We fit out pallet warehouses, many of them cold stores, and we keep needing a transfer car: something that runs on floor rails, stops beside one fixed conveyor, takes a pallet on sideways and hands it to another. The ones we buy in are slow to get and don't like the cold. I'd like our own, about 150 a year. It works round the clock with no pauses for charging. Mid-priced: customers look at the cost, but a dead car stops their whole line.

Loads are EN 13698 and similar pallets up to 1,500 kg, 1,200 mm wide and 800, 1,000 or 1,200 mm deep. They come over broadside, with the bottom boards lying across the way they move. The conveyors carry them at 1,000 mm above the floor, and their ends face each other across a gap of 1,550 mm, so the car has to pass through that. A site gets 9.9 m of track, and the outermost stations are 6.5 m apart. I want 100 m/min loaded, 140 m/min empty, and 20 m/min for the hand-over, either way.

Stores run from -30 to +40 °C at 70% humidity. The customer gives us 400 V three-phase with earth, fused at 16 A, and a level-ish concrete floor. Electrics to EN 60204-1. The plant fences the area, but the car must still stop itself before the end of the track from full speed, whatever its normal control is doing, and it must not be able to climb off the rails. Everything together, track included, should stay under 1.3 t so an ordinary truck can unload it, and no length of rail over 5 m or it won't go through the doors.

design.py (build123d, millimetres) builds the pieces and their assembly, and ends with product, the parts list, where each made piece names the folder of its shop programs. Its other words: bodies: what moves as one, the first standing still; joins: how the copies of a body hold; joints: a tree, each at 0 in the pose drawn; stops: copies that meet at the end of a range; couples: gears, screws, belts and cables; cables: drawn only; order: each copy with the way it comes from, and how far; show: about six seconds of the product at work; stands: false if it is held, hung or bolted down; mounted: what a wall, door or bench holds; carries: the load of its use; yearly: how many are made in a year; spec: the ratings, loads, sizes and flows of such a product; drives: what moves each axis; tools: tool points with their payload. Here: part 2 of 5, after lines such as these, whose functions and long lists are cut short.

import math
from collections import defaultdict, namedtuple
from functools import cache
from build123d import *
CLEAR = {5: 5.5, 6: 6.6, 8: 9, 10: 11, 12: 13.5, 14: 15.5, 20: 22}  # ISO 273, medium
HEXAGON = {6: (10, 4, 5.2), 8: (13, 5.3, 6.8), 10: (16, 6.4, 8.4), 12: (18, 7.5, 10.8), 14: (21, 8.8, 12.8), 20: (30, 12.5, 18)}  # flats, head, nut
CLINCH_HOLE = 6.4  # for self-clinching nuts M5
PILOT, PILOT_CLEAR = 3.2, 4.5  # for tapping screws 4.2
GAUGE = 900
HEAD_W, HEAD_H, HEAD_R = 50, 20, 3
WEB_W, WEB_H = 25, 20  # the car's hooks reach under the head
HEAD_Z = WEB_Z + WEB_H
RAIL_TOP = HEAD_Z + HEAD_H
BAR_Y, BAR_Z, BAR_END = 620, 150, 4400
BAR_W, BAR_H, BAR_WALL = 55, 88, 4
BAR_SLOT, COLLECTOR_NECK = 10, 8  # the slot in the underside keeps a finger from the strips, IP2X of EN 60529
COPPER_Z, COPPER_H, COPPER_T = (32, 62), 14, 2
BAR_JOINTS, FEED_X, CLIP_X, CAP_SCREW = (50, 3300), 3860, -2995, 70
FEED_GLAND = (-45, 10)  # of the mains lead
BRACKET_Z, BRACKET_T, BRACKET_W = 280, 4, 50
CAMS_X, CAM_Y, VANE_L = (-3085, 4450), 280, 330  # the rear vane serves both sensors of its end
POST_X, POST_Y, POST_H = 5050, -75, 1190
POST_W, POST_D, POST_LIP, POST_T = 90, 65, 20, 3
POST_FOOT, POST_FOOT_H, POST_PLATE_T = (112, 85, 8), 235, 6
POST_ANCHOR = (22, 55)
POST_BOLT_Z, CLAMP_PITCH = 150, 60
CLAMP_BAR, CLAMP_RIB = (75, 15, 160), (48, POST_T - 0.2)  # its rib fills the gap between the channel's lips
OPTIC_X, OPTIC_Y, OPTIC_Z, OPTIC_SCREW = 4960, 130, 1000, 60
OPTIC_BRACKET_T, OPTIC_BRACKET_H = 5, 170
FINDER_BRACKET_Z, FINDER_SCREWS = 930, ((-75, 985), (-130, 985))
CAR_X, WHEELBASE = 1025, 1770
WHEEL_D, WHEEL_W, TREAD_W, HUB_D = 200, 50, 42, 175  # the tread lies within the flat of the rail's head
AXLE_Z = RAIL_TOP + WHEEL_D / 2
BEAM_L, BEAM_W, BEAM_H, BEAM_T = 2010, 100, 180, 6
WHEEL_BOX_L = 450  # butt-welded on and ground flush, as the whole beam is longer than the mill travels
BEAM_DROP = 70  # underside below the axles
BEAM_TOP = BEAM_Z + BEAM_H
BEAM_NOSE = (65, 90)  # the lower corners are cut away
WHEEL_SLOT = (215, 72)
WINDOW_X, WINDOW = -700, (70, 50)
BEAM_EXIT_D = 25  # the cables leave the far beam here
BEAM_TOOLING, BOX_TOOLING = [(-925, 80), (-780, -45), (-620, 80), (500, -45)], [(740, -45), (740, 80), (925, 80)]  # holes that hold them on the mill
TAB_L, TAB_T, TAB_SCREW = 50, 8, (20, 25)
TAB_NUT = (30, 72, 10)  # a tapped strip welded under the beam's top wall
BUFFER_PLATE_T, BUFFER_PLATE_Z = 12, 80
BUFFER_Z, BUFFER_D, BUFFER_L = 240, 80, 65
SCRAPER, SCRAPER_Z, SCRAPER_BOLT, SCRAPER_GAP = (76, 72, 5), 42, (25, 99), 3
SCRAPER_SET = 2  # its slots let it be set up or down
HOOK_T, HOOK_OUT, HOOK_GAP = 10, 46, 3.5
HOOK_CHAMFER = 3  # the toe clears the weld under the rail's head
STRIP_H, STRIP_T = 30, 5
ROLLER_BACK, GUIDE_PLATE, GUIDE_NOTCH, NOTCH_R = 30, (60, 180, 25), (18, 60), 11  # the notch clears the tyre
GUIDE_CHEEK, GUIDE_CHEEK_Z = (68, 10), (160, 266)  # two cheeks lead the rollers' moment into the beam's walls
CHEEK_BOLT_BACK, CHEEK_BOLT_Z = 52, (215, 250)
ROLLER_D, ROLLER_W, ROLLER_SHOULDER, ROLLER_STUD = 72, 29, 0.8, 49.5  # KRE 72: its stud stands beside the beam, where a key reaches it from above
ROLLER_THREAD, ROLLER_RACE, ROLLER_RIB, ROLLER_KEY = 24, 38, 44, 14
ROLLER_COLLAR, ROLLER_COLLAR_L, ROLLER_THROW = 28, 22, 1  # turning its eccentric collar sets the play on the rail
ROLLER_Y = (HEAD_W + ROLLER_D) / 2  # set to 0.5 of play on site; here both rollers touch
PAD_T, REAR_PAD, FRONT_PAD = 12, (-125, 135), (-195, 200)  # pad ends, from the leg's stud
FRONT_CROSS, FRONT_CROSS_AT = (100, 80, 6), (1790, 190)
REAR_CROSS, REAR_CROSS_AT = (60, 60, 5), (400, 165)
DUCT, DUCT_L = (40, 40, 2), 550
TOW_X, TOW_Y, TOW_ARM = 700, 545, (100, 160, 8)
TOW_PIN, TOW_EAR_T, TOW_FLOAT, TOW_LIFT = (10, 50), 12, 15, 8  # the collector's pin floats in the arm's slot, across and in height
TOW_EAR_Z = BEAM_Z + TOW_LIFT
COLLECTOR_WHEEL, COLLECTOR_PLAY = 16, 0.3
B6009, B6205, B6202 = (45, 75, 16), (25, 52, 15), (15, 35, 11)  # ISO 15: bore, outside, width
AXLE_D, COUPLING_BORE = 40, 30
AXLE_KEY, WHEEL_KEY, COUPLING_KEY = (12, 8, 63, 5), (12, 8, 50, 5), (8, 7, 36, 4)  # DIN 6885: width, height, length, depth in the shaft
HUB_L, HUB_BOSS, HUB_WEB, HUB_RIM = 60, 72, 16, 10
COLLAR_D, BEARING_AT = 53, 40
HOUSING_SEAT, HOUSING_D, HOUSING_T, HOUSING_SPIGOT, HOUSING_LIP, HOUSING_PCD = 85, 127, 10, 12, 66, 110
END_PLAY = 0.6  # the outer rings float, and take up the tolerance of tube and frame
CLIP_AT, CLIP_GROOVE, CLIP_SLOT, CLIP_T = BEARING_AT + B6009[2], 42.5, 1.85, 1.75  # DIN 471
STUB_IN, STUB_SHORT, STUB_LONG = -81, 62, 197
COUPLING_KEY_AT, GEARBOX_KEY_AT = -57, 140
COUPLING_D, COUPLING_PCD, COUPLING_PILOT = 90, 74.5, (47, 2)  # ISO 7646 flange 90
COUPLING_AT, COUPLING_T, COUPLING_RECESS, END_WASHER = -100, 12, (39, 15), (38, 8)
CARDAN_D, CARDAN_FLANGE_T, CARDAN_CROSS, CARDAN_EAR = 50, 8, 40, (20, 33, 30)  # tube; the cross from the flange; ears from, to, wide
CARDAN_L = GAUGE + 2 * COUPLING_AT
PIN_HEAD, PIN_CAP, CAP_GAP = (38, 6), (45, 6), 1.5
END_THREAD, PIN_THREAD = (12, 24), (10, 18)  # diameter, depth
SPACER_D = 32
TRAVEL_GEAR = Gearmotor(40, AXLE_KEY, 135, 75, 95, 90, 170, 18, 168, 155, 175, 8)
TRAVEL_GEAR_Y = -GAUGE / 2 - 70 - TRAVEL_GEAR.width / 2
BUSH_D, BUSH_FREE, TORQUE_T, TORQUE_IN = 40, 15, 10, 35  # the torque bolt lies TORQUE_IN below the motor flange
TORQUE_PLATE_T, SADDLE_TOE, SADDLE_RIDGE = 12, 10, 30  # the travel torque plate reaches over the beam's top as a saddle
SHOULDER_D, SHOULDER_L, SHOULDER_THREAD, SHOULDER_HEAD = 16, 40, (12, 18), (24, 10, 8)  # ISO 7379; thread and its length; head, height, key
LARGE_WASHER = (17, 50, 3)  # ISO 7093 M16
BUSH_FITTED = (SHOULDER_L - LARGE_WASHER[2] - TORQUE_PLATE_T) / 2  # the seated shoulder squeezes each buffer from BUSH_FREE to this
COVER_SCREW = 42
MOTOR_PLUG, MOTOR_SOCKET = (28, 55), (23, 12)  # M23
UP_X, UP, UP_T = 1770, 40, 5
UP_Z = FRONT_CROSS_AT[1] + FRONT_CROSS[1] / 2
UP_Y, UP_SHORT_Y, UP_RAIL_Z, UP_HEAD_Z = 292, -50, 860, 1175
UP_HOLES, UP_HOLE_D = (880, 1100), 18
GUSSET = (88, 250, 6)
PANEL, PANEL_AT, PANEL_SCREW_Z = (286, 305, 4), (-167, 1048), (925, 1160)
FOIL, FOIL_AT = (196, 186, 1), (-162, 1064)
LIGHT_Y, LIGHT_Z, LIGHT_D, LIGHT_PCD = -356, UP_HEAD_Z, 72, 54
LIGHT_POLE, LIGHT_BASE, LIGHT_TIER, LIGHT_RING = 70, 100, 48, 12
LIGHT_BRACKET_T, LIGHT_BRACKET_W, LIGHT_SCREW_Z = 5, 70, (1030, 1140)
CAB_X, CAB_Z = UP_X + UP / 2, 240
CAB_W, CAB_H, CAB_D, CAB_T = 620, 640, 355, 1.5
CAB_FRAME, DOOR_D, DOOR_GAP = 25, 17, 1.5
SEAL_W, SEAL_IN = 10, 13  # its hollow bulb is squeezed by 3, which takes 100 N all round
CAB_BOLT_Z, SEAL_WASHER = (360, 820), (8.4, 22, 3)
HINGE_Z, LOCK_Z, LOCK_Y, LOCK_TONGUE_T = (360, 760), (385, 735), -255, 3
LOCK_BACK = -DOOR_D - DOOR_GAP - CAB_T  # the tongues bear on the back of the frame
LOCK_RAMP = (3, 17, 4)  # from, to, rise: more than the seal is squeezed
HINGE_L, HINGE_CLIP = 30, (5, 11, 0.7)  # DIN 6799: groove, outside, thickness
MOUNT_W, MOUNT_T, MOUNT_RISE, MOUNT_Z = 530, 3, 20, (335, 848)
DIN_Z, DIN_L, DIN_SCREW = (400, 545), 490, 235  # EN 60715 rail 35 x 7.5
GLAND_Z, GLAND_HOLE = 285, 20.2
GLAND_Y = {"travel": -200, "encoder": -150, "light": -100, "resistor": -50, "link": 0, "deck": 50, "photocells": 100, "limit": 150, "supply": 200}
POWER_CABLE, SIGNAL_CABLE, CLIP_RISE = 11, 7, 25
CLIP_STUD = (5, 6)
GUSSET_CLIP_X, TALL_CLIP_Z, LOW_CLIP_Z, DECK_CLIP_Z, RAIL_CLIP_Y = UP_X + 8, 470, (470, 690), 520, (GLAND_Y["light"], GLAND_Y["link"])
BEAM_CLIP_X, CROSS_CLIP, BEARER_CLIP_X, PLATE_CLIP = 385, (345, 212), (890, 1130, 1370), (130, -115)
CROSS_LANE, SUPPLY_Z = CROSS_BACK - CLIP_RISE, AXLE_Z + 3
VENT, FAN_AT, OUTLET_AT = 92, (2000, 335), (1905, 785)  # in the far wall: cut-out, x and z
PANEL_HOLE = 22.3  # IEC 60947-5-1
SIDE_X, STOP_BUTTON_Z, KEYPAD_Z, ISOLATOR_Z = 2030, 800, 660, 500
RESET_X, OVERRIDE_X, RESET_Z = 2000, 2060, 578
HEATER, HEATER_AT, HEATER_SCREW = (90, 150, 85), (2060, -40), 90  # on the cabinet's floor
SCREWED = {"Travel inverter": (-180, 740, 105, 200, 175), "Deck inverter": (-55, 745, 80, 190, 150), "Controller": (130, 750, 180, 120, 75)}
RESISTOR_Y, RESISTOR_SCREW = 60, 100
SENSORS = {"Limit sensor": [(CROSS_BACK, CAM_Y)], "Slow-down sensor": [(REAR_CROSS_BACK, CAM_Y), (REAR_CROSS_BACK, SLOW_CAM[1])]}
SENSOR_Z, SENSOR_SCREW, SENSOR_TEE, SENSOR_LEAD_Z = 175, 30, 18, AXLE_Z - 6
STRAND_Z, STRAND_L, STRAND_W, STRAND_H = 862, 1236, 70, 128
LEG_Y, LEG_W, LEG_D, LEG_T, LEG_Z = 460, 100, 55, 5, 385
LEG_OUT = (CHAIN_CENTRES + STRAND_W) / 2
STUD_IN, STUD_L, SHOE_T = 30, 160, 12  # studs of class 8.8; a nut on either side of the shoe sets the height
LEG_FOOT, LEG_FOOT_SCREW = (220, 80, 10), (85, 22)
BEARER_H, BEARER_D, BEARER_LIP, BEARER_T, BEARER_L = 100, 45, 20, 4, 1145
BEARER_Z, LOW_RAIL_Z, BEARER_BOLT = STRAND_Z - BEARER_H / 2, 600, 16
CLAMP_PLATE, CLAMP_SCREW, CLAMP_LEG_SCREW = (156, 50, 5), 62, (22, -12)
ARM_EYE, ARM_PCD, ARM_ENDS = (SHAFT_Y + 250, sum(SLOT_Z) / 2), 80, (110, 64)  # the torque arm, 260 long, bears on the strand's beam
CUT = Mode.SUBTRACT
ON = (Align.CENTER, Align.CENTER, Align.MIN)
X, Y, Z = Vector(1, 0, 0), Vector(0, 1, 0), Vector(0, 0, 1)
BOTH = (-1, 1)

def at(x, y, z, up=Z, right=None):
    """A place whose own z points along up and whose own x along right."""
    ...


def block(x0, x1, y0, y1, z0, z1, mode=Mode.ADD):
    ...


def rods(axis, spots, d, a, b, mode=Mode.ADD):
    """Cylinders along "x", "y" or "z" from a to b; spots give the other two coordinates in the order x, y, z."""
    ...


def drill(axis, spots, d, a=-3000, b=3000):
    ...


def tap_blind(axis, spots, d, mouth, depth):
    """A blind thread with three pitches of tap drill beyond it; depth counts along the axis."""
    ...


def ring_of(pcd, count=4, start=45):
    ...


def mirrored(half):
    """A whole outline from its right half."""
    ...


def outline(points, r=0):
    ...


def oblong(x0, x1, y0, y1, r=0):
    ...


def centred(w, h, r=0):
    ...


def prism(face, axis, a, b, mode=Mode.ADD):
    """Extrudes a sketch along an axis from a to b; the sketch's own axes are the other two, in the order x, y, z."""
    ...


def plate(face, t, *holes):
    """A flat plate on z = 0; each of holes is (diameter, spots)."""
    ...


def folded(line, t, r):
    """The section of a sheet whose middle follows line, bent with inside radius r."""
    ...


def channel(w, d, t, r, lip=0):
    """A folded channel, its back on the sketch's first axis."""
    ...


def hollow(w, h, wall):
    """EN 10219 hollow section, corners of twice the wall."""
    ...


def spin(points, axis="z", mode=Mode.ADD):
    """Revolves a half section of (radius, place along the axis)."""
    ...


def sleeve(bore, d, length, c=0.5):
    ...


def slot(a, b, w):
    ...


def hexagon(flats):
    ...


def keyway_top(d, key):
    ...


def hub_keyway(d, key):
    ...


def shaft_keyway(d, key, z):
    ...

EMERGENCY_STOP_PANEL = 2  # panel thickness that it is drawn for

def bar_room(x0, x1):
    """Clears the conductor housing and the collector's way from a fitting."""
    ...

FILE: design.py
def make_conductor_housing():
    with BuildSketch() as section:
        add(oblong(-BAR_W / 2, BAR_W / 2, 0, BAR_H))
        add(oblong(BAR_WALL - BAR_W / 2, BAR_W / 2 - BAR_WALL, BAR_WALL, BAR_H - BAR_WALL), mode=CUT)
        Rectangle(BAR_SLOT, 3 * BAR_WALL, mode=CUT)
        with Locations(*[(s * BAR_W / 2, z) for s in BOTH for z in (20, 44, 68)]):
            Rectangle(3, 4, mode=CUT)
    with BuildPart() as p:
        prism(section.sketch.face(), "x", -BAR_END, BAR_END)
        drill("z", [(s * (BAR_END - CAP_SCREW), 0) for s in BOTH], PILOT, a=BAR_H / 2)
    return p.part


def make_conductor_strip():
    with BuildPart() as p:
        Box(2 * BAR_END - 20, COPPER_T, COPPER_H)
    return p.part


def make_bar_hanger():
    seat = BRACKET_Z - BAR_Z
    with BuildPart() as p:
        prism(oblong(-BAR_W / 2 - 4, BAR_W / 2 + 4, -4, BAR_H + 6, 3), "x", -20, 20)
        block(-20, 20, -12, 12, BAR_H, seat - 18)
        prism(hexagon(HEXAGON[8][0]), "z", seat - 7, seat)
        rods("z", [(0, 0)], 8, BAR_H, seat + 14)
        bar_room(-20, 20)
    return p.part


def bar_cover(x0, x1):
    prism(oblong(-BAR_W / 2 - 6, BAR_W / 2 + 6, -5, BAR_H + 6, 5), "x", x0, x1)
    prism(oblong(-BAR_W / 2 - 10, BAR_W / 2 + 10, -7, BAR_H + 10, 7), "x", x0 + 35, x1 - 45)
    prism(oblong(-8, 8, BAR_H, BAR_H + 26, 4), "x", x0 + 30, x1 - 30)


def make_bar_joint_cover():
    with BuildPart() as p:
        bar_cover(-75, 75)
        bar_room(-75, 75)
    return p.part


def make_bar_end_cap():
    with BuildPart() as p:
        bar_cover(-85, 70)
        block(-85, 0, -BAR_W / 2, BAR_W / 2, 0, BAR_H, CUT)
        block(0, 65, BAR_WALL - BAR_W / 2, BAR_W / 2 - BAR_WALL, BAR_WALL, BAR_H - BAR_WALL, CUT)
        drill("z", [(-CAP_SCREW, 0)], PILOT_CLEAR, a=BAR_H)
    return p.part


def make_feed_box():
    with BuildPart() as p:
        block(-145, 145, -52, 52, -25, 125)
        fillet(p.edges(), 5)
        prism((centred(300, 110) - centred(288, 102, 4)).face(), "z", 104, 106, CUT)  # the lid's seam
        rods("x", [(36, 108)], 16, 145, 160)  # blanking plug
        block(-141, 141, -48, 48, -21, 121, CUT)
        block(-60, 60, -44, 44, 0, 121)  # terminals
        rods("y", [FEED_GLAND], 22, 52, 79)
        drill("y", [FEED_GLAND], 14, 45, 79)
        bar_room(-145, 145)
    return p.part


def make_bar_clip():
    with BuildPart() as p:
        block(-30, 30, -BAR_W / 2 - 12, -BAR_W / 2, -20, 16)
        rods("y", [(s * 17, -6) for s in BOTH], 22, -BAR_W / 2 - 22, -BAR_W / 2 - 12)
    return p.part


def make_collector():
    """The trolley runs inside the housing; its neck carries a terminal box and the towing ear"""
    seat, ear = TOW_EAR_Z - BAR_Z, TOW_Y - BAR_Y
    with BuildPart() as p:
        prism(oblong(-80, 80, 10, 76, 10), "y", -14, 14)
        for z in (BAR_WALL + COLLECTOR_WHEEL / 2, BAR_H - BAR_WALL - COLLECTOR_PLAY - COLLECTOR_WHEEL / 2):  # running wheels and counter rollers
            rods("y", [(e * 60, z) for e in BOTH], COLLECTOR_WHEEL, -20, 20)
        block(-45, 45, -COLLECTOR_NECK / 2, COLLECTOR_NECK / 2, -12, 10)
        block(-50, 50, -25, 25, seat, -12)
        prism(oblong(-20, 20, ear - 15, 0, 8), "z", seat, seat + TOW_EAR_T)
        drill("z", [(0, ear)], 12)
    return p.part


def make_towing_pin():
    d, length = TOW_PIN
    with BuildPart() as p:
        prism(hexagon(HEXAGON[12][0]), "z", 0, HEXAGON[12][1])
        spin([(0, -length), (d / 2 - 1, -length), (d / 2, 1 - length), (d / 2, -TOW_EAR_T), (6, -TOW_EAR_T), (6, 0), (0, 0)])
    return p.part


def make_carbon_shoe():
    with BuildPart() as p:
        block(-30, 30, 14, BAR_W / 2 - BAR_WALL - COPPER_T, -5, 5)
    return p.part


# ==== Optical post

def make_post_channel():
    with BuildPart() as p:
        prism(channel(POST_W, POST_D, POST_T, POST_T, POST_LIP), "x", 0, POST_H)
    return p.part


def make_post_foot():
    w, d, t = POST_FOOT
    return plate(oblong(-w / 2, w / 2, 0, d, 3), t, (CLEAR[12], [(s * POST_ANCHOR[0], POST_ANCHOR[1]) for s in BOTH]))


def make_post_foot_back():
    return plate(oblong(-POST_W / 2, POST_W / 2, 0, POST_FOOT_H), POST_PLATE_T, (CLEAR[10], [(0, POST_BOLT_Z - POST_FOOT[2] + k * CLAMP_PITCH) for k in (-1, 0, 1)]))


def make_post_gusset():
    return plate(outline([(0, 0), (68, 0), (68, 10), (8, POST_FOOT_H), (0, POST_FOOT_H)]), POST_PLATE_T)


def make_post_clamp_bar():
    w, t, length = CLAMP_BAR
    with BuildPart() as p:
        Box(*CLAMP_BAR)
        for s in BOTH:
            block(s * CLAMP_RIB[0] / 2, s * w, t / 2 - CLAMP_RIB[1], t, -length, length, CUT)
        drill("y", [(0, k * CLAMP_PITCH) for k in (-1, 0, 1)], 10)
    return p.part


def make_rangefinder_bracket():
    corners = [(45, -100), (45, 120), (-150, 120), (-150, -10), (-60, -45), (-60, -100)]
    return plate(outline(corners, 4), POST_PLATE_T, (CLEAR[10], [(0, s * CLAMP_PITCH) for s in BOTH]),
                 (CLEAR[6], [(x, z - FINDER_BRACKET_Z) for x, z in FINDER_SCREWS]))


def make_post_link_bracket():
    t, reach, out = OPTIC_BRACKET_T, OPTIC_Y - POST_Y - POST_D, OPTIC_X - POST_X
    with BuildPart() as p:
        prism(folded([(POST_W / 2, t / 2), (out + t / 2, t / 2), (out + t / 2, reach + 25)], t, t), "y", -OPTIC_BRACKET_H / 2, OPTIC_BRACKET_H / 2)
        drill("z", [(0, s * CLAMP_PITCH) for s in BOTH], CLEAR[10])
        drill("x", [(s * OPTIC_SCREW, reach) for s in BOTH], CLEAR[6])
    return p.part


def make_rangefinder():
    """Looks along -x; its side lies on y = 0 and its beam at z = 20."""
    with BuildPart() as p:
        prism(outline([(-160, -72), (-125, -72), (-32, 25), (-32, 62), (-125, 62), (-160, 45)], 10), "y", -60, 0)
        drill("x", [(-30, 20)], 40, -165, -156)
        rods("z", [(-60, -14), (-60, -46)], 10, 62, 68)  # aiming screws
        drill("y", [(-142, -55), (-142, 38), (-46, 46)], 8, -60, -58)  # the cover's screws
        drill("y", [(x, z - OPTIC_Z) for x, z in FINDER_SCREWS], 6, -12, 0)
    return p.part


def make_rangefinder_hood():
    with BuildPart() as p:
        prism(oblong(-56, -4, -50, 50, 6), "x", -32, -14)
    return p.part


def make_link_mount():
    """The data link's aiming plates; it looks along +z."""
    with BuildPart() as p:
        prism(centred(100, 170, 5), "z", 0, 8)
        rods("z", [(-38, 72), (38, 72), (0, -72)], 14, 8, 12)
        prism(centred(100, 170, 5), "z", 12, 16)
        drill("z", [(0, s * OPTIC_SCREW) for s in BOTH], 6)
    return p.part


def make_link_body():
    with BuildPart() as p:
        prism(centred(90, 145, 18), "z", 16, 58)
        fillet(p.edges().group_by(Axis.Z)[-1], 6)
        spin([(0, 58), (38, 58), (41, 108), (0, 108)])
    return p.part


def make_link_lens():
    with BuildPart() as p:
        spin([(0, 108), (39, 108), (37, 112), (0, 112)])
    return p.part


# ==== Chassis

def beam_end(e):
    """A side beam from its butt weld to the end e, about the middle of the whole, at the height of the axles."""
    end = e * BEAM_L / 2
    prism(Pos(0, BEAM_H / 2 - BEAM_DROP) * hollow(BEAM_W, BEAM_H, BEAM_T), "x", BEAM_L / 2 - WHEEL_BOX_L, end)
    prism(outline([(end - e * BEAM_NOSE[0], -BEAM_DROP), (end, -BEAM_DROP), (end, BEAM_NOSE[1] - BEAM_DROP)]), "y", -BEAM_W, BEAM_W, CUT)
    prism(Pos(end, 0) * centred(2 * WHEEL_SLOT[0], WHEEL_SLOT[1], 12), "z", -BEAM_DROP, BEAM_T - BEAM_DROP, CUT)
    drill("z", [(end - e * TAB_SCREW[0], s * TAB_SCREW[1]) for s in BOTH], CLEAR[8], a=0)
    drill("y", [(end - e * CHEEK_BOLT_BACK, z - AXLE_Z) for z in CHEEK_BOLT_Z], CLEAR[10])


def make_side_beam():
    with BuildPart() as p:
        beam_end(-1)
        prism(Pos(WINDOW_X, 0) * centred(*WINDOW, 8), "y", -BEAM_W, BEAM_W, CUT)
        drill("y", [(-WHEELBASE / 2, 0)], B6205[0], a=0)
        drill("y", [(-WHEELBASE / 2, 0)], SPACER_D, b=0)
        drill("y", BEAM_TOOLING, CLEAR[6])
        drill("y", [(BEAM_CLIP_X - CAR_X, SUPPLY_Z - AXLE_Z)], CLIP_STUD[0], a=0)
    return p.part


def make_drive_wheel_box():
    with BuildPart() as p:
        beam_end(1)
        drill("y", [(WHEELBASE / 2, 0)], HOUSING_SEAT)
        drill("y", [(WHEELBASE / 2 + x, z) for x, z in ring_of(HOUSING_PCD)], 6)
        drill("y", BOX_TOOLING, CLEAR[6])
        drill("y", [(CROSS_LANE - CAR_X, 0)], BEAM_EXIT_D, b=0)
    return p.part


def make_window_grommet():
    """Its gripping ribs are left off"""
    w, h = WINDOW
    with BuildPart() as p:
        prism(centred(w + 8, h + 8, 12), "z", 0, 2)
        prism(centred(w, h, 8), "z", -BEAM_T - 3, 0)
        prism(centred(w - 5, h - 5, 5.5), "z", -BEAM_T - 3, 2, CUT)
    return p.part


def make_beam_grommet():
    return cable_bush(BEAM_EXIT_D, BEAM_T + 3)


def make_front_cross_member():
    half, z = (GAUGE - BEAM_W) / 2, FRONT_CROSS_AT[1]
    with BuildPart() as p:
        prism(hollow(*FRONT_CROSS), "y", -half, half)
        drill("x", [(RESISTOR_Y + s * RESISTOR_SCREW, 0) for s in BOTH] + [(CAM_Y + s * SENSOR_SCREW, SENSOR_Z - z) for s in BOTH], 6, b=0)
        drill("x", [(CROSS_CLIP[0], CROSS_CLIP[1] - z)], CLIP_STUD[0], b=0)
    return p.part


def make_rear_cross_member():
    with BuildPart() as p:
        prism(hollow(*REAR_CROSS), "y", -(GAUGE - BEAM_W) / 2, (GAUGE - BEAM_W) / 2)
        drill("x", [(y + s * SENSOR_SCREW, SENSOR_Z - REAR_CROSS_AT[1]) for _, y in SENSORS["Slow-down sensor"] for s in BOTH], 6, b=0)
    return p.part


def make_cross_duct():
    with BuildPart() as p:
        prism(hollow(*DUCT), "y", -DUCT_L / 2, DUCT_L / 2)
    return p.part


def pad(ends):
    y = GAUGE / 2 - LEG_Y + LEG_FOOT_SCREW[1]
    return plate(oblong(*ends, -BEAM_W / 2, BEAM_W / 2, 4), PAD_T, (10, [(s * LEG_FOOT_SCREW[0], y) for s in BOTH]))


def make_rear_pad():
    return pad(REAR_PAD)


def make_front_pad():
    with BuildPart() as p:
        add(pad(FRONT_PAD))
        drill("z", [(FRONT_PAD[0] + 22, 0), (FRONT_PAD[1] - 22, 0)], 10)
    return p.part


def make_tow_arm():
    w, length, t = TOW_ARM
    end = TOW_FLOAT + 18
    with BuildPart() as p:
        prism(oblong(-w / 2, w / 2, end - length, end, 5), "z", 0, t)
        prism(slot((0, -TOW_FLOAT), (0, TOW_FLOAT), TOW_PIN[0] + 0.5), "z", 0, t, CUT)
    return p.part


def make_travel_torque_plate():
    """About its bolt; both faces are welded up the beam's side, round its corner and across its top."""
    beam, low = -TRAVEL_GEAR_Y - (GAUGE + BEAM_W) / 2, TORQUE_IN - TRAVEL_GEAR.above - BEAM_DROP
    top, toe = low + BEAM_H, beam + BEAM_W - 2 * BEAM_T
    with BuildSketch() as sketch:
        add(outline([(beam, low), (beam, top), (toe, top), (toe, top + SADDLE_TOE), (beam + SADDLE_RIDGE, 25), (-20, 25), (-62, -55), (-62, low)]))
        fillet(sketch.vertices().sort_by_distance((beam, top, 0))[1:], 3)
        fillet(sketch.vertices().sort_by_distance((beam, top, 0))[0], 2 * BEAM_T)
    return plate(sketch.sketch.face(), TORQUE_PLATE_T, (SHOULDER_D + 4, [(0, 0)]))


def make_buffer_plate():
    return plate(oblong(-BEAM_W / 2, BEAM_W / 2, BUFFER_PLATE_Z - BUFFER_Z, BEAM_TOP - BUFFER_Z), BUFFER_PLATE_T,
                 (12, [(0, 0)]), (8, [(s * SCRAPER_BOLT[0], SCRAPER_BOLT[1] - BUFFER_Z) for s in BOTH]))


def make_buffer_tab():
    return plate(oblong(BUFFER_PLATE_T - TAB_L, BUFFER_PLATE_T, -BEAM_W / 2, BEAM_W / 2, 2), TAB_T, (CLEAR[8], [(-TAB_SCREW[0], s * TAB_SCREW[1]) for s in BOTH]))


def make_tapped_strip():
    return plate(centred(*TAB_NUT[:2], 3), TAB_NUT[2], (8, [(0, s * TAB_SCREW[1]) for s in BOTH]))


def make_buffer():
    with BuildPart() as p:
        with BuildSketch(Plane.XZ):
            with BuildLine():
                Polyline((0, BUFFER_L), (0, -14), (6, -14), (6, 0), (BUFFER_D / 2, 0), (BUFFER_D / 2, 12))
                RadiusArc((BUFFER_D / 2, 12), (12, BUFFER_L), -70)
                Line((12, BUFFER_L), (0, BUFFER_L))
            make_face()
        revolve(axis=Axis.Z)
    return p.part


def make_rail_scraper():
    w, h, t = SCRAPER
    low, notch = SCRAPER_Z - SCRAPER_BOLT[1], RAIL_TOP + SCRAPER_GAP - SCRAPER_BOLT[1]
    corners = mirrored([(HEAD_W / 2 + SCRAPER_GAP, notch), (HEAD_W / 2 + SCRAPER_GAP, low), (w / 2, low), (w / 2, low + h)])
    with BuildPart() as p:
        prism(outline(corners, 1), "z", 0, t)
        for s in BOTH:
            prism(slot((s * SCRAPER_BOLT[0], -SCRAPER_SET), (s * SCRAPER_BOLT[0], SCRAPER_SET), CLEAR[8]), "z", 0, t, CUT)
    return p.part


def make_rail_hook():
    """Behind each scraper; its toe runs under the rail's head, so that the car cannot lift off"""
    side, tip, toe, top = HEAD_W / 2 + HOOK_GAP, WEB_W / 2 + HOOK_GAP, HEAD_Z - HOOK_GAP, SCRAPER_Z + SCRAPER[1]
    corners = [(-SCRAPER[0] / 2, top), (-SCRAPER[0] / 2, BUFFER_PLATE_Z), (side, BUFFER_PLATE_Z), (side, toe), (tip + HOOK_CHAMFER, toe), (tip, toe - HOOK_CHAMFER),
               (tip, SCRAPER_Z), (HOOK_OUT, SCRAPER_Z), (HOOK_OUT, top)]
    return plate(Pos(0, -SCRAPER_BOLT[1]) * outline(corners, 2), HOOK_T, (CLEAR[8], [(s * SCRAPER_BOLT[0], 0) for s in BOTH]))


def make_scraper_strip():
    return plate(centred(BEAM_W, STRIP_H, 3), STRIP_T, (CLEAR[8], [(s * SCRAPER_BOLT[0], 0) for s in BOTH]))


def make_guide_roller_plate():
    length, w, t = GUIDE_PLATE
    with BuildPart() as p:
        prism(oblong(-length, 0, -w / 2, w / 2), "z", 0, t)
        prism(Pos(-length, 0) * centred(2 * GUIDE_NOTCH[0], GUIDE_NOTCH[1], NOTCH_R), "z", 0, t, CUT)
        drill("z", [(ROLLER_THROW - ROLLER_BACK, s * ROLLER_Y) for s in BOTH], ROLLER_COLLAR)
    return p.part


def make_guide_cheek():
    length, t = GUIDE_CHEEK
    return plate(oblong(-length, 0, *GUIDE_CHEEK_Z, 2), t, (10, [(-CHEEK_BOLT_BACK, z) for z in CHEEK_BOLT_Z]))


def make_guide_roller_stud():
    low, rim = -ROLLER_W - 2 * ROLLER_SHOULDER, ROLLER_SHOULDER - 0.1
    r, race, rib = ROLLER_THREAD / 2, ROLLER_RACE / 2, ROLLER_RIB / 2
    with BuildPart() as p:
        spin([(0, low), (rib, low), (rib, low + rim), (race, low + rim), (race, -rim), (rib, -rim), (rib, 0), (r, 0), (r, ROLLER_STUD), (0, ROLLER_STUD)])
        rods("z", [(ROLLER_THROW, 0)], ROLLER_COLLAR - 0.03, 0, ROLLER_COLLAR_L)
        prism(hexagon(ROLLER_KEY), "z", ROLLER_STUD - 8, ROLLER_STUD, CUT)
    return p.part


def make_guide_roller():
    return sleeve(ROLLER_RACE + 0.06, ROLLER_D, ROLLER_W, 1)


# ==== Wheel sets, each about its axis z

def wheel_centre(bore):
    """A cast wheel centre; bore is the half section of its bore, from the middle outward."""
    boss, rim = HUB_BOSS / 2, HUB_D / 2 - HUB_RIM
    half = [*bore, (boss, HUB_L / 2), (boss + 3, HUB_WEB / 2), (rim - 3, HUB_WEB / 2), (rim, WHEEL_W / 2), (HUB_D / 2, WHEEL_W / 2)]
    spin(half + [(r, -z) for r, z in half[::-1]])


def make_drive_wheel_hub():
    with BuildPart() as p:
        wheel_centre([(AXLE_D / 2, HUB_L / 2 - 1), (AXLE_D / 2 + 1, HUB_L / 2)])
        hub_keyway(AXLE_D, WHEEL_KEY)
    return p.part


def make_idler_wheel_hub():
    seat, side = B6205[1] / 2 - 0.008, HUB_L / 2  # 52 N7
    with BuildPart() as p:
        wheel_centre([(seat - 3, side - B6205[2]), (seat, side - B6205[2]), (seat, side - 0.5), (seat + 0.5, side)])
    return p.part


def make_tyre():
    with BuildPart() as p:
        spin([(HUB_D / 2, -WHEEL_W / 2), (WHEEL_D / 2, -TREAD_W / 2), (WHEEL_D / 2, TREAD_W / 2), (HUB_D / 2, WHEEL_W / 2)])
    return p.part


def make_bearing_housing():
    """The flange seats on z = 0."""
    seat, spigot, rim = B6009[1] / 2, HOUSING_SEAT / 2 - 0.025, HOUSING_D / 2  # 75 H7, 85 f7
    lip = CLIP_AT + END_PLAY - BEAM_W / 2
    with BuildPart() as p:
        spin([(seat, lip), (seat, 1 - HOUSING_SPIGOT), (seat + 1, -HOUSING_SPIGOT), (spigot - 1, -HOUSING_SPIGOT), (spigot, 1 - HOUSING_SPIGOT), (spigot, 0),
              (rim, 0), (rim, HOUSING_T - 1), (rim - 1, HOUSING_T), (HOUSING_LIP / 2 + 1, HOUSING_T), (HOUSING_LIP / 2, HOUSING_T - 1), (HOUSING_LIP / 2, lip)])
        drill("z", ring_of(HOUSING_PCD), CLEAR[6])
    return p.part


def stub_keys(end):
    """Each key with the diameter of its seat and its place."""
    return [(COUPLING_BORE, COUPLING_KEY, COUPLING_KEY_AT), (AXLE_D, WHEEL_KEY, 0)] + [(AXLE_D, AXLE_KEY, GEARBOX_KEY_AT)] * (end == STUB_LONG)


def stub_axle(end):
    """45 m5 under the bearing. Wheel, coupling hub and gearbox slide on by hand, f7; an end screw draws the first two against the collar."""
    nose, slip, tight, free = COUPLING_BORE / 2 - 0.015, AXLE_D / 2 - 0.02, B6009[0] / 2 + 0.008, B6009[0] / 2 - 0.02
    step, collar, groove, past = 1 - HUB_L / 2, COLLAR_D / 2, CLIP_GROOVE / 2, CLIP_AT + CLIP_SLOT
    gearbox = [(slip, STUB_SHORT), (slip, end - 1), (slip - 1, end)] * (end == STUB_LONG)
    with BuildPart() as p:
        spin([(0, STUB_IN), (nose - 1, STUB_IN), (nose, STUB_IN + 1), (nose, step), (slip - 1, step), (slip, step + 1), (slip, HUB_L / 2), (collar, HUB_L / 2),
              (collar, BEARING_AT), (tight, BEARING_AT), (tight, CLIP_AT), (groove, CLIP_AT), (groove, past), (free, past), (free, STUB_SHORT - 0.5),
              (free - 0.5, STUB_SHORT), *gearbox, (0, end)])
        for key in stub_keys(end):
            shaft_keyway(*key)
        tap_blind("z", [(0, 0)], END_THREAD[0], STUB_IN, END_THREAD[1])
        if gearbox:
            tap_blind("z", [(0, 0)], END_THREAD[0], end, -END_THREAD[1])
    return p.part


def make_motor_stub_axle():
    return stub_axle(STUB_LONG)


def make_far_stub_axle():
    return stub_axle(STUB_SHORT)


def make_coupling_hub():
    """The cardan shaft's flange seats on z = 0. The inner bearing is pressed onto its nose on the bench, 45 m5."""
    r, rim, boss, seat, recess = COUPLING_BORE / 2, COUPLING_D / 2, COLLAR_D / 2, B6009[0] / 2 + 0.008, COUPLING_RECESS[0] / 2
    pilot, tip, shoulder, end = COUPLING_PILOT[0] / 2 - 0.015, -COUPLING_PILOT[1], -CLIP_AT - COUPLING_AT, -HUB_L / 2 - 1 - COUPLING_AT
    with BuildPart() as p:
        spin([(r, COUPLING_RECESS[1]), (recess, COUPLING_RECESS[1]), (recess, tip), (pilot - 0.5, tip), (pilot, tip + 0.5), (pilot, 0), (rim - 1, 0), (rim, 1),
              (rim, COUPLING_T), (boss, COUPLING_T), (boss, shoulder), (seat, shoulder), (seat, end - 1), (seat - 1, end), (r + 1, end), (r, end - 1)])
        hub_keyway(COUPLING_BORE, COUPLING_KEY)
        drill("z", ring_of(COUPLING_PCD), 8)
    return p.part


def make_axle_end_washer():
    return sleeve(CLEAR[12], *END_WASHER)


def make_drive_wheel_spacer():
    return sleeve(B6009[0] + 0.2, COLLAR_D, BEARING_AT - HUB_L / 2)


def make_cardan_yoke():
    a, b, w = CARDAN_EAR
    with BuildPart() as p:
        rods("z", [(0, 0)], COUPLING_D, 0, CARDAN_FLANGE_T)
        for s in BOTH:
            block(s * a, s * b, -w / 2, w / 2, CARDAN_FLANGE_T, CARDAN_CROSS)
            rods("x", [(0, CARDAN_CROSS)], w, s * a, s * b)
        drill("z", [(0, 0)], COUPLING_PILOT[0], 0, COUPLING_PILOT[1] + 0.5)
        drill("z", ring_of(COUPLING_PCD), 8.4)
    return p.part


def make_cardan_shaft():
    """The tube with its sliding spline, its forks and their crosses."""
    (a, b, w), cross = CARDAN_EAR, CARDAN_L / 2 - CARDAN_CROSS
    with BuildPart() as p:
        rods("z", [(0, 0)], CARDAN_D, w - cross, cross - w)
        rods("z", [(0, 0)], CARDAN_D + 6, cross - 220, cross - 90)
        for e in BOTH:
            block(-w / 2, w / 2, -b, b, e * (cross - 34), e * (cross - 22))
            for s in BOTH:
                block(-w / 2, w / 2, s * a, s * b, e * (cross - 22), e * cross)
                rods("y", [(0, e * cross)], w, s * a, s * b)
            block(-10, 10, -10, 10, e * cross - 10, e * cross + 10)
            for axis in "xy":
                rods(axis, [(0, e * cross)], 16, -a, a)
    return p.part


def make_wheel_pin():
    """The head bears on z = 0; the shank ends just short of the beam's outer face."""
    r, head, end = B6205[0] / 2 - 0.01, PIN_HEAD[0] / 2, BEAM_W - 0.5
    with BuildPart() as p:
        spin([(0, -PIN_HEAD[1]), (head - 1, -PIN_HEAD[1]), (head, 1 - PIN_HEAD[1]), (head, 0), (r, 0), (r, end - 1), (r - 1, end), (0, end)])
        tap_blind("z", [(0, 0)], PIN_THREAD[0], end, -PIN_THREAD[1])
    return p.part


def make_wheel_pin_cap():
    return sleeve(CLEAR[10], *PIN_CAP)

def make_clamp_sleeve():
    """Slides through the beam's wall, so that the cap clamps the bearings against the other wall whatever the tube's width."""
    return sleeve(B6205[0] + 0.02, SPACER_D - 0.05, (BEAM_W - HUB_L) / 2 + CAP_GAP)


def make_wheel_spacer():
    return sleeve(B6205[0] + 0.2, SPACER_D, (BEAM_W - HUB_L) / 2 - BEAM_T)


def make_bearing_spacer():
    return sleeve(B6205[0] + 0.2, SPACER_D, HUB_L - 2 * B6205[2])



def motor_levels(g):
    """Heights of the motor's flange, the cowl's rim and the cowl's top."""
    flange = g.above + 20
    return flange, flange + g.fins, flange + g.fins + g.cowl


def make_gear_case(g):
    half, flange = g.width / 2, motor_levels(g)[0]
    with BuildPart() as p:
        prism(oblong(-g.back, g.front, -g.below, g.above, 10), "y", -half, half)
        prism(Pos(g.offset, 0) * centred(g.d, g.d - 14, 14), "z", g.above, flange)
        prism(oblong(8 - g.back, g.front - 8, 8 - g.below, g.above - 8, 8), "y", 16 - half, half - 16, CUT)  # oil room
        with BuildSketch(mode=Mode.PRIVATE) as pockets:  # between the ribs round the output boss
            add(oblong(10 - g.back, g.front - 10, 10 - g.below, g.below, 6))
            Circle(g.bore / 2 + 36, mode=CUT)
            for turn in (0, 45, 90, 135):
                Rectangle(400, 9, rotation=turn, mode=CUT)
        for s in BOTH:
            prism(pockets.sketch, "y", s * (half - 10), s * half, CUT)
        if g is TRAVEL_GEAR:
            rods("x", [(0, g.above - TORQUE_IN)], 28, -g.back, 30 - g.back)
            drill("x", [(0, g.above - TORQUE_IN)], 12, -g.back, 24 - g.back)
        else:
            rods("y", ring_of(ARM_PCD), 16, half - 22, half)
            drill("y", ring_of(ARM_PCD), 8, half - 18, half)
        corners = [(x, s * (g.below - 16)) for x in (16 - g.back, g.front - 16) for s in BOTH]  # bosses for a foot or flange
        rods("y", corners, 22, -half, 12 - half)
        drill("y", corners, 9, -half, 10 - half)
        block(g.front - 1, g.front, half - 24, half - 22, -g.below, g.above - 10, CUT)  # the cover's seam
        for x in BOTH:
            for y in BOTH:  # the motor flange's screws
                prism(Pos(g.offset + x * (g.d / 2 - 13), y * (g.d / 2 - 19)) * hexagon(13), "z", flange, flange + 5)
        drill("y", [(0, 0)], g.bore + 15.1)
        drill("y", [(0, s * COVER_SCREW) for s in BOTH], 6, -half, 12 - half)
        drill("z", [(g.offset, 0)], 25.1, g.above - 10, flange)
    return p.part


def make_hollow_shaft(g):
    """With the bevel wheel, and the disc on which the end screw bears."""
    half, r, s = g.width / 2, g.bore / 2, g.bore / 2 + 7.5
    points = [(r, -half - g.stub), (s, -half - g.stub), (s, 16.1 - half), (s + 5, 16.1 - half), (s + 5, -34), (g.back - 12, -34), (g.back - 12, -18),
              (s + 10, -12), (s + 5, -12), (s + 5, half - 16.1), (s, half - 16.1), (s, half + 2), (CLEAR[12] / 2, half + 2), (CLEAR[12] / 2, half - 8), (r, half - 8)]
    with BuildPart() as p:
        spin([(a, -b) for a, b in points], "y")
        block(-g.key[0] / 2, g.key[0] / 2, half + g.stub, 8 - half, 0, keyway_top(g.bore, g.key), CUT)
    return p.part


def motor_socket(g):
    """The place of the socket on the terminal box."""
    side = 1 if g is TRAVEL_GEAR else -1
    return at(-g.d / 2 - 25, side * 52, motor_levels(g)[0] + 75, side * Y)


def make_motor_plug():
    with BuildPart() as p:
        Cylinder(MOTOR_PLUG[0] / 2, MOTOR_PLUG[1], align=ON)
        chamfer(p.edges().group_by(Axis.Z)[-1], 5)
        drill("z", [(0, 0)], MOTOR_SOCKET[0], 0, MOTOR_SOCKET[1])
    return p.part


def make_stator(g):
    flange, rim, _ = motor_levels(g)
    r = g.d / 2
    with BuildPart() as p:
        with BuildSketch(Plane.XY.offset(flange)):
            Circle(r - 16)
            with PolarLocations(r - 12, 24):
                Rectangle(16, 5)
            with PolarLocations(r - 13, 4, 45):
                Rectangle(18, 22)
        extrude(amount=g.fins)
        block(-r - 8, 20 - r, -40, 40, flange + 30, rim - 25)
        prism(oblong(-52, 52, flange + 15, rim - 8, 8), "x", -r - 42, -r - 8)  # terminal box
        prism(oblong(-55, 55, flange + 12, rim - 5, 10), "x", -r - 58, -r - 42)
        rods("x", [(s * 44, z) for s in BOTH for z in (flange + 23, rim - 16)], 9, -r - 61, -r - 58)  # its lid's screws
        with Locations(motor_socket(g)):
            Cylinder(MOTOR_SOCKET[0] / 2, MOTOR_SOCKET[1], align=ON)
        drill("z", [(0, 0)], r + 0.8, flange + 10, rim - 10)
        drill("z", [(0, 0)], 25.1)
    return p.part


def make_rotor(g):
    flange, rim, _ = motor_levels(g)
    with BuildPart() as p:
        heel, toe = [math.sqrt(r ** 2 - g.offset ** 2) for r in (g.back - 12, g.bore / 2 + 21)]
        spin([(0, toe), (11.5, toe), (16.8, heel), (0, heel)])  # bevel pinion
        rods("z", [(0, 0)], 25, heel, rim + 95)
        rods("z", [(0, 0)], g.d / 2, flange + 10.1, rim - 10.1)
        rods("z", [(0, 0)], 12, rim + 95, rim + 125)
        rods("z", [(0, 0)], g.d - 40, rim + 66, rim + 69)  # fan
        with Locations((0, 0, rim + 69)):
            with PolarLocations(g.d / 4 - 2, 8):
                Box(g.d / 2 - 38, 2, 22, align=ON)
    return p.part


def make_brake(g):
    rim = motor_levels(g)[1]
    with BuildPart() as p:
        spin([(13, rim), (g.d / 2 - 20, rim), (g.d / 2 - 20, rim + 8), (g.d / 2 - 28, rim + 8), (g.d / 2 - 28, rim + 18), (g.d / 2 - 20, rim + 18), (g.d / 2 - 20, rim + 56), (13, rim + 56)])
    return p.part


def make_encoder(g):
    _, rim, top = motor_levels(g)
    with BuildPart() as p:
        rods("z", [(0, 0)], 58, rim + 100, top - 4)
        drill("z", [(0, 0)], 12.1, rim + 100, rim + 127)
    return p.part


def make_cowl(g):
    _, rim, top = motor_levels(g)
    r = g.d / 2
    with BuildPart() as p:
        spin([(r - 8, rim), (r, rim), (r, top - 25), (r - 14, top), (r - 18, top), (r - 18, top - 2), (0, top - 2),
              (0, top - 4), (r - 15, top - 4), (r - 2, top - 26), (r - 2, rim + 2), (r - 8, rim + 2)])
        fillet(p.edges().filter_by(GeomType.CIRCLE).filter_by_position(Axis.Z, top - 26.5, top - 24.5), 30)
        drill("z", ring_of(2 * r - 50, 24) + ring_of(2 * r - 74, 18), 5, top - 5, top)  # air inlet
        if g is TRAVEL_GEAR:
            drill("y", [(0, rim + 115)], 9, a=0)  # encoder lead
    return p.part


def make_shaft_cover():
    with BuildPart() as p:
        spin([(30, 0), (50, 0), (50, 4), (34, 4), (33, 28), (29, 32), (0, 32), (0, 29), (28, 29), (30, 27)])
        drill("z", [(s * COVER_SCREW, 0) for s in BOTH], CLEAR[6])
    return p.part


def make_torque_bush():
    """Squeezed, as it sits."""
    return sleeve(SHOULDER_D + 0.5, BUSH_D, BUSH_FITTED, 1)


def make_large_washer():
    return sleeve(*LARGE_WASHER, 0.3)


def make_shoulder_screw():
    """The shoulder seats on z = 0."""
    (d, length), (head, height, key) = SHOULDER_THREAD, SHOULDER_HEAD
    with BuildPart() as p:
        rods("z", [(0, 0)], d, -length, 0)
        rods("z", [(0, 0)], SHOULDER_D, 0, SHOULDER_L)
        rods("z", [(0, 0)], head, SHOULDER_L, SHOULDER_L + height)
        prism(hexagon(key), "z", SHOULDER_L + height / 3, SHOULDER_L + height, CUT)
    return p.part


# ==== Upright: tubes along z from their lower ends

def upright(z0, z1, bolts=(), panel=(), cables=(), side=(), back=()):
    with BuildPart() as p:
        prism(hollow(UP, UP, UP_T), "z", 0, z1 - z0)
        for z in bolts:
            drill("x", [(0, z - z0)], CLEAR[8])
        for z in panel:
            drill("x", [(0, z - z0)], 5, a=0)
        for z in cables:
            drill("y", [(0, z - z0)], UP_HOLE_D)
        for z in side:
            drill("y", [(0, z - z0)], 5, b=0)
        for z in back:
            drill("x", [(0, z - z0)], 5, b=0)
    return p.part


def make_tall_upright():
    return upright(UP_Z, UP_HEAD_Z, CAB_BOLT_Z, PANEL_SCREW_Z, UP_HOLES, LIGHT_SCREW_Z, [TALL_CLIP_Z])


def make_low_upright():
    return upright(UP_Z, UP_RAIL_Z, CAB_BOLT_Z, side=[DECK_CLIP_Z], back=LOW_CLIP_Z)


def make_short_upright():
    return upright(UP_RAIL_Z + UP, UP_HEAD_Z, panel=PANEL_SCREW_Z)


def make_upright_rail():
    return upright(UP / 2 - UP_Y, UP_Y + UP / 2, back=RAIL_CLIP_Y)


def make_upright_head():
    return upright(-UP_Y - UP / 2, UP_SHORT_Y + UP / 2)


def make_tube_plug(w, h, wall):
    """Its oversize ribs are drawn as they lie in the tube"""
    with BuildPart() as p:
        prism(centred(w, h, 2 * wall), "z", 0, 2)
        prism(centred(w - 2 * wall, h - 2 * wall, wall), "z", -12, 0)
        prism(centred(w - 2 * wall - 4, h - 2 * wall - 4, wall - 2), "z", -12, 0, CUT)
    return p.part


def cable_bush(d, length):
    """Its gripping ribs are left off"""
    r = d / 2
    with BuildPart() as p:
        spin([(r - 2, -length), (r, -length), (r, 0), (r + 2, 0), (r + 2, 2), (r - 2, 2)])
    return p.part


def make_cable_bush():
    return cable_bush(UP_HOLE_D, UP + LIGHT_BRACKET_T)


def make_upright_gusset():
    w, h, t = GUSSET
    return plate(outline([(2 * UP_T, 0), (w - 10, 0), (w - 10, 30), (UP - 2 * UP_T, h), (2 * UP_T, h)]), t,
                 (CLIP_STUD[0], [(GUSSET_CLIP_X - UP_X + UP / 2, GLAND_Z - UP_Z)]))


def make_car_link_bracket():
    return plate(oblong(-50, 50, UP_RAIL_Z + 8 - OPTIC_Z, OPTIC_BRACKET_H / 2, 4), OPTIC_BRACKET_T, (CLEAR[6], [(0, s * OPTIC_SCREW) for s in BOTH]))


PANEL_SCREWS = [(y, z) for y in (-UP_Y, UP_SHORT_Y) for z in PANEL_SCREW_Z]


def make_reflector_panel():
    return plate(centred(*PANEL[:2], 4), PANEL[2], (CLEAR[5] + 1, [(y - PANEL_AT[0], z - PANEL_AT[1]) for y, z in PANEL_SCREWS]))


def make_reflector_foil():
    return plate(centred(*FOIL[:2]), FOIL[2])


def make_light_bracket():
    """The light stands on z = 0, about the origin."""
    t = LIGHT_BRACKET_T
    back, low = -UP_Y - UP / 2 - LIGHT_Y - t / 2, LIGHT_SCREW_Z[0] - 15 - LIGHT_Z
    with BuildPart() as p:
        prism(folded([(-38, -t / 2), (back, -t / 2), (back, low)], t, t), "x", -LIGHT_BRACKET_W / 2, LIGHT_BRACKET_W / 2)
        chamfer(p.edges().filter_by(Axis.Z).group_by(Axis.Y)[0], 10)
        chamfer(p.edges().filter_by(Axis.Y).group_by(Axis.Z)[0], 10)
        drill("z", ring_of(LIGHT_PCD), 5)
        drill("z", [(0, 0)], 14)
        drill("y", [(0, z - LIGHT_Z) for z in LIGHT_SCREW_Z], CLEAR[5])
        drill("y", [(0, UP_HOLES[1] - LIGHT_Z)], UP_HOLE_D + 2)
    return p.part


def make_light_foot():
    with BuildPart() as p:
        spin([(5, -6), (6.8, -6), (6.8, 0), (35, 0), (35, 5), (18, 5), (16, 14), (5, 14)])
        drill("z", ring_of(LIGHT_PCD), CLEAR[5])
    return p.part


def make_light_pole():
    return sleeve(20, 25, LIGHT_POLE - 14)


def make_light_module(high):
    with BuildPart() as p:
        Cylinder(LIGHT_D / 2, high, align=ON)
        chamfer(p.edges().filter_by(GeomType.CIRCLE), 1.5)
    return p.part


# ==== Cabinet: x across, y up from its middle, z forward from the back wall

CAB_MID = CAB_Z + CAB_H / 2
CAB_BOLTS = [(s * UP_Y, z) for s in BOTH for z in CAB_BOLT_Z]
DEVICE_SCREWS = [(y, z + s * (h / 2 - 8)) for y, z, _, h, _ in SCREWED.values() for s in BOTH]
STANDOFFS = [(s * (MOUNT_W / 2 - 14), z) for s in BOTH for z in (MOUNT_Z[0] + 15, MOUNT_Z[1] - 15)]
DIN_SCREWS = [(s * DIN_SCREW, z) for z in DIN_Z for s in BOTH]


def on_back(spots):
    return [(y, z - CAB_MID) for y, z in spots]


def make_cabinet_shell():
    with BuildPart() as p:
        prism(channel(CAB_W, CAB_D - CAB_T, CAB_T, CAB_T), "y", CAB_T - CAB_H / 2, CAB_H / 2 - CAB_T)
        drill("z", on_back(CAB_BOLTS), CLEAR[8] + 2)
        drill("z", on_back((y, GLAND_Z) for y in GLAND_Y.values()), GLAND_HOLE)
        drill("x", [(z - CAB_MID, SIDE_X - CAB_X) for z in (STOP_BUTTON_Z, KEYPAD_Z, ISOLATOR_Z)], PANEL_HOLE, a=0)
        drill("x", [(RESET_Z - CAB_MID, x - CAB_X) for x in (RESET_X, OVERRIDE_X)], PANEL_HOLE, a=0)
        for x, z in (FAN_AT, OUTLET_AT):
            prism(Pos(z - CAB_MID, x - CAB_X) * centred(VENT + 0.4, VENT + 0.4, 1), "x", 0, CAB_W, CUT)
    return p.part


def make_cabinet_lid():
    return plate(centred(CAB_D - CAB_T, CAB_W, 1), CAB_T)


def make_cabinet_frame():
    with BuildPart() as p:
        prism(centred(CAB_W, CAB_H, 1), "z", 0, CAB_T)
        prism(centred(CAB_W - 2 * CAB_FRAME, CAB_H - 2 * CAB_FRAME, 5), "z", 0, CAB_T, CUT)
    return p.part


def make_cabinet_door():
    """A tray, its face on z = 0 and its rims toward +z; the corners are notched."""
    t, notch = CAB_T, 2 * CAB_T + 0.5
    with BuildPart() as p:
        prism(channel(CAB_W, DOOR_D, t, t), "y", notch - CAB_H / 2, CAB_H / 2 - notch)
        prism(channel(CAB_H, DOOR_D, t, t), "x", notch - CAB_W / 2, CAB_W / 2 - notch)
        for z in LOCK_Z:
            prism(Pos(-LOCK_Y, z - CAB_MID) * centred(20.3, 20.3, 4), "z", 0, t, CUT)
    return p.part


def make_door_seal():
    """It is 20 high; drawn as the locks squeeze it, and without its hollow"""
    w, h = CAB_W - 2 * SEAL_IN, CAB_H - 2 * SEAL_IN
    with BuildPart() as p:
        prism(centred(w, h, SEAL_W + 4), "z", 0, DOOR_D + DOOR_GAP - CAB_T)
        prism(centred(w - 2 * SEAL_W, h - 2 * SEAL_W, 4), "z", 0, DOOR_D + DOOR_GAP, CUT)
    return p.part


def make_hinge_pin():
    groove, low, high = HINGE_CLIP[0] / 2, HINGE_L + 0.3, HINGE_L + 0.35 + HINGE_CLIP[2]
    with BuildPart() as p:
        rods("z", [(0, 0)], 12, -HINGE_L, 0)
        block(-40, 0, -7, -3, -HINGE_L, 0)
        spin([(0, 0), (3.45, 0), (3.45, low), (groove, low), (groove, high), (3.45, high), (3.45, high + 1.5), (groove, high + 2.5), (0, high + 2.5)])
    return p.part


def make_hinge_clip():
    groove, d, t = HINGE_CLIP
    with BuildPart() as p:
        rods("z", [(0, 0)], d, 0, t)
        drill("z", [(0, 0)], groove)
        block(0, d, -0.41 * groove, 0.41 * groove, 0, t, CUT)
    return p.part


def make_hinge_socket():
    with BuildPart() as p:
        rods("z", [(0, 0)], 12, 0, HINGE_L)
        block(0, 12, -5.5, -1.5, 0, HINGE_L)
        block(8, 22, -7, -1.5, 0, HINGE_L)
        drill("z", [(0, 0)], 7)
    return p.part


def make_lock_housing():
    with BuildPart() as p:
        prism(centred(30, 40, 4), "z", 0, 4)
        prism(centred(20.1, 20.1, 4), "z", -1.2, 0)
        rods("z", [(0, 0)], 20, -18, 0)
        drill("z", [(0, 0)], 12.1)
        drill("z", [(0, 0)], 16.2, 0, 4)
    return p.part


def make_lock_insert():
    back = LOCK_BACK
    with BuildPart() as p:
        spin([(0, back), (8, back), (8, -18.1), (6, -18.1), (6, 0), (8, 0), (8, 3), (0, 3)])
        block(-1.5, 1.5, -6, 6, 3, 6)
        block(-4.5, 4.5, -4.5, 4.5, back - 3, back)
        drill("z", [(0, 0)], 6, back - 3, back + 12)
    return p.part


def make_lock_tongue():
    (flat, wing, rise), t = LOCK_RAMP, LOCK_TONGUE_T
    with BuildPart() as p:
        prism(oblong(-24, 11, -10, 10, 3), "z", 0, t)
        prism(outline(mirrored([(flat, 0), (wing, -rise), (wing, t - rise), (flat, t)])), "x", -42, -24)  # its wings draw the door onto its seal
        block(-4.6, 4.6, -4.6, 4.6, 0, t, CUT)
    return p.part


def make_mounting_plate():
    face = oblong(-MOUNT_W / 2, MOUNT_W / 2, MOUNT_Z[0] - CAB_MID, MOUNT_Z[1] - CAB_MID, 5)
    return plate(face, MOUNT_T, (CLEAR[8] + 1, on_back(STANDOFFS)), (CLINCH_HOLE, on_back(DEVICE_SCREWS + DIN_SCREWS)))


def make_standoff():
    with BuildPart() as p:
        prism(hexagon(HEXAGON[8][0]), "z", 0, MOUNT_RISE)
        rods("z", [(0, 0)], 24, 0, 2)  # welding flange
        drill("z", [(0, 0)], 8, a=2)
    return p.part


def make_din_rail():
    with BuildPart() as p:
        prism(outline(mirrored([(13.5, 0), (13.5, 6.5), (17.5, 6.5), (17.5, 7.5), (12.5, 7.5), (12.5, 1)])), "x", -DIN_L / 2, DIN_L / 2)
        drill("z", [(s * DIN_SCREW, 0) for s in BOTH], CLEAR[5])
    return p.part


def make_screwed_device(name):
    _, _, w, h, d = SCREWED[name]
    with BuildPart() as p:
        block(-w / 2, w / 2, 16 - h / 2, h / 2 - 16, 0, d)
        chamfer(p.edges().group_by(Axis.Z)[-1], 4)
        block(-w / 2, w / 2, -h / 2, h / 2, 0, 4)
        block(-w / 4, w / 4, 5, h / 2 - 28, d - 1, d, CUT)  # display
        if "inverter" in name:
            with Locations((0, 0, 26)):
                with GridLocations(10, 0, int(w / 10) - 1, 1):
                    Box(6, h, 36, mode=CUT)  # heat sink
        drill("z", [(0, s * (h / 2 - 8)) for s in BOTH], CLEAR[5])
    return p.part


def make_clipped_device(w, d, h=90, poles=0):
    """A module whose catches reach behind the rail's flanges; the rail's back is z = 0."""
    half = [(17.6, 7.5), (17.6, 6.5), (17, 6.5), (18, 4), (h / 2, 4), (h / 2, 0.7 * d), (h / 4, 0.7 * d), (h / 4, d)]
    with BuildPart() as p:
        prism(outline(mirrored(half)), "x", -w / 2, w / 2)
        count = poles or max(int(w / 15), 2)
        drill("z", [((k + 0.5) * w / count - w / 2, s * 0.375 * h) for k in range(count) for s in BOTH], 5, 0.7 * d - 5, d)
    return p.part


def make_panel_device(kind):
    """Isolator, button, key switch or operator panel, for a 22 mm hole; it seats on z = 0."""
    with BuildPart() as p:
        rods("z", [(0, 0)], 22, -16, 0)
        if kind == "isolator":
            prism(centred(64, 64, 5), "z", 0, 10)
            rods("z", [(0, 0)], 44, 10, 18)
            prism(centred(12, 52, 4), "z", 18, 34)
        elif kind in ("button", "key"):
            rods("z", [(0, 0)], 30, 0, 9)
            rods("z", [(0, 0)], 22, 9, 12 if kind == "button" else 22)
            block(-1.2, 1.2, -4.5, 4.5, 13, 22, CUT)  # keyway
        else:
            prism(centred(118, 98, 6), "z", 0, 18)
            prism(centred(90, 66), "z", 17, 18, CUT)
    return p.part


def make_stop_button_disc():
    return sleeve(PANEL_HOLE, 60, EMERGENCY_STOP_PANEL - CAB_T, 0.1)


def make_rear_block(w, d):
    """The fixing ring with the contacts or electronics behind it."""
    with BuildPart() as p:
        rods("z", [(0, 0)], 32, 0, 16)
        prism(centred(w, w, 3), "z", 16, d)
        drill("z", [(0, 0)], 22, 0, 16)
    return p.part


def make_vent(deep):
    """A louvred filter frame that snaps into the wall from z = 0; a deep one holds the fan."""
    half = VENT / 2
    with BuildPart() as p:
        prism(centred(116, 116, 5), "z", 0, 8)
        prism(centred(VENT, VENT, 2), "z", -deep, 0)
        prism(outline(mirrored([(half, -CAB_T - 4), (half + 0.8, -CAB_T)])), "y", -12, 12)
        prism(centred(VENT - 3, VENT - 3, 1), "z", -deep, 5, CUT)
        with GridLocations(0, 10, 1, 8):
            Box(80, 6, 20, mode=CUT)
        if deep > 30:
            rods("z", [(0, 0)], 36, -deep, 25 - deep)
            with Locations((0, 0, -deep)):
                with PolarLocations(0, 2, angular_range=180):
                    Box(VENT, 6, 3, align=ON)
    return p.part


def make_cabinet_heater():
    w, length, high = HEATER
    with BuildPart() as p:
        prism(centred(30, 2 * HEATER_SCREW + 24, 4), "z", 0, 4)
        prism(centred(w, length, 6), "z", 0, high)
        with GridLocations(0, 12, 1, 10):
            Box(w - 20, 6, high, align=ON, mode=CUT)  # its own fan blows the air up between the fins
        drill("z", [(0, s * HEATER_SCREW) for s in BOTH], CLEAR[8] + 1)
    return p.part


def make_earth_stud():
    with BuildPart() as p:
        spin([(0, 0), (12, 0), (12, 2), (8, 2), (8, 4), (4, 4), (4, 16), (0, 16)])
    return p.part


def make_earth_lug(d):
    with BuildPart() as p:
        rods("z", [(0, 0)], 2 * d - 1, 0, 1)
        block(-2 * d, 0, -2, 2, 0, 1)
        rods("x", [(0, 3.2)], 6, -2 * d - 10, 2 - 2 * d)
        drill("z", [(0, 0)], d + 0.4)
    return p.part


def make_braking_resistor():
    with BuildPart() as p:
        block(-RESISTOR_SCREW - 10, RESISTOR_SCREW + 10, -28, 28, 0, 4)
        block(12 - RESISTOR_SCREW, RESISTOR_SCREW - 12, -28, 28, 0, 30)
        with Locations((0, 0, 30)):
            with GridLocations(0, 10, 1, 5):
                Box(2 * RESISTOR_SCREW, 5, 8, mode=CUT)
        drill("z", [(s * RESISTOR_SCREW, 0) for s in BOTH], CLEAR[6])
    return p.part


def make_limit_switch():
    """An inductive switch that looks down on the floor cams; y is up from its screws. The tee on its plug leads on to the next one."""
    with BuildPart() as p:
        prism(oblong(-20, 20, 0, 40, 3), "y", -103, -12)
        block(-SENSOR_SCREW - 8, SENSOR_SCREW + 8, -15, 8, 0, 4)
        block(-SENSOR_TEE, SENSOR_TEE, -12, 2, CLIP_RISE - 7, CLIP_RISE + 7)
        drill("z", [(s * SENSOR_SCREW, 0) for s in BOTH], CLEAR[6])
    return p.part


# ==== Deck table

def make_leg():
    """A channel along x from its lower end, its back on z = 0."""
    with BuildPart() as p:
        prism(channel(LEG_W, LEG_D, LEG_T, LEG_T), "x", 0, STRAND_Z - LEG_Z)
        drill("y", [(z + s * BEARER_BOLT - LEG_Z, STUD_IN + 3) for z in (BEARER_Z, LOW_RAIL_Z) for s in BOTH], CLEAR[10])
        drill("z", [(STRAND_Z + CLAMP_LEG_SCREW[1] - LEG_Z, s * CLAMP_LEG_SCREW[0]) for s in BOTH], CLEAR[8])
    return p.part


def make_leg_shoe():
    return plate(oblong(-STUD_IN, LEG_D - STUD_IN, -LEG_W / 2, LEG_W / 2, 8), SHOE_T, (CLEAR[20], [(0, 0)]))


def make_leg_foot():
    return plate(centred(*LEG_FOOT[:2], 8), LEG_FOOT[2], (20, [(0, 0)]), (CLEAR[10] + 1, [(s * LEG_FOOT_SCREW[0], LEG_FOOT_SCREW[1]) for s in BOTH]))


LEG_BOLT_X = LEG_OUT - STUD_IN - 3
TOES = [(0, 1), (1, -1), (1, 1), (2, -1)]  # strand, and the side of it on which a toe clamp stands


def make_lower_rail():
    with BuildPart() as p:
        prism(channel(BEARER_H, BEARER_D, BEARER_T, BEARER_T, BEARER_LIP), "x", -BEARER_L / 2, BEARER_L / 2)
        drill("z", [(e * LEG_BOLT_X, s * BEARER_BOLT) for e in BOTH for s in BOTH] + [(0, 0)], CLEAR[10])
    return p.part
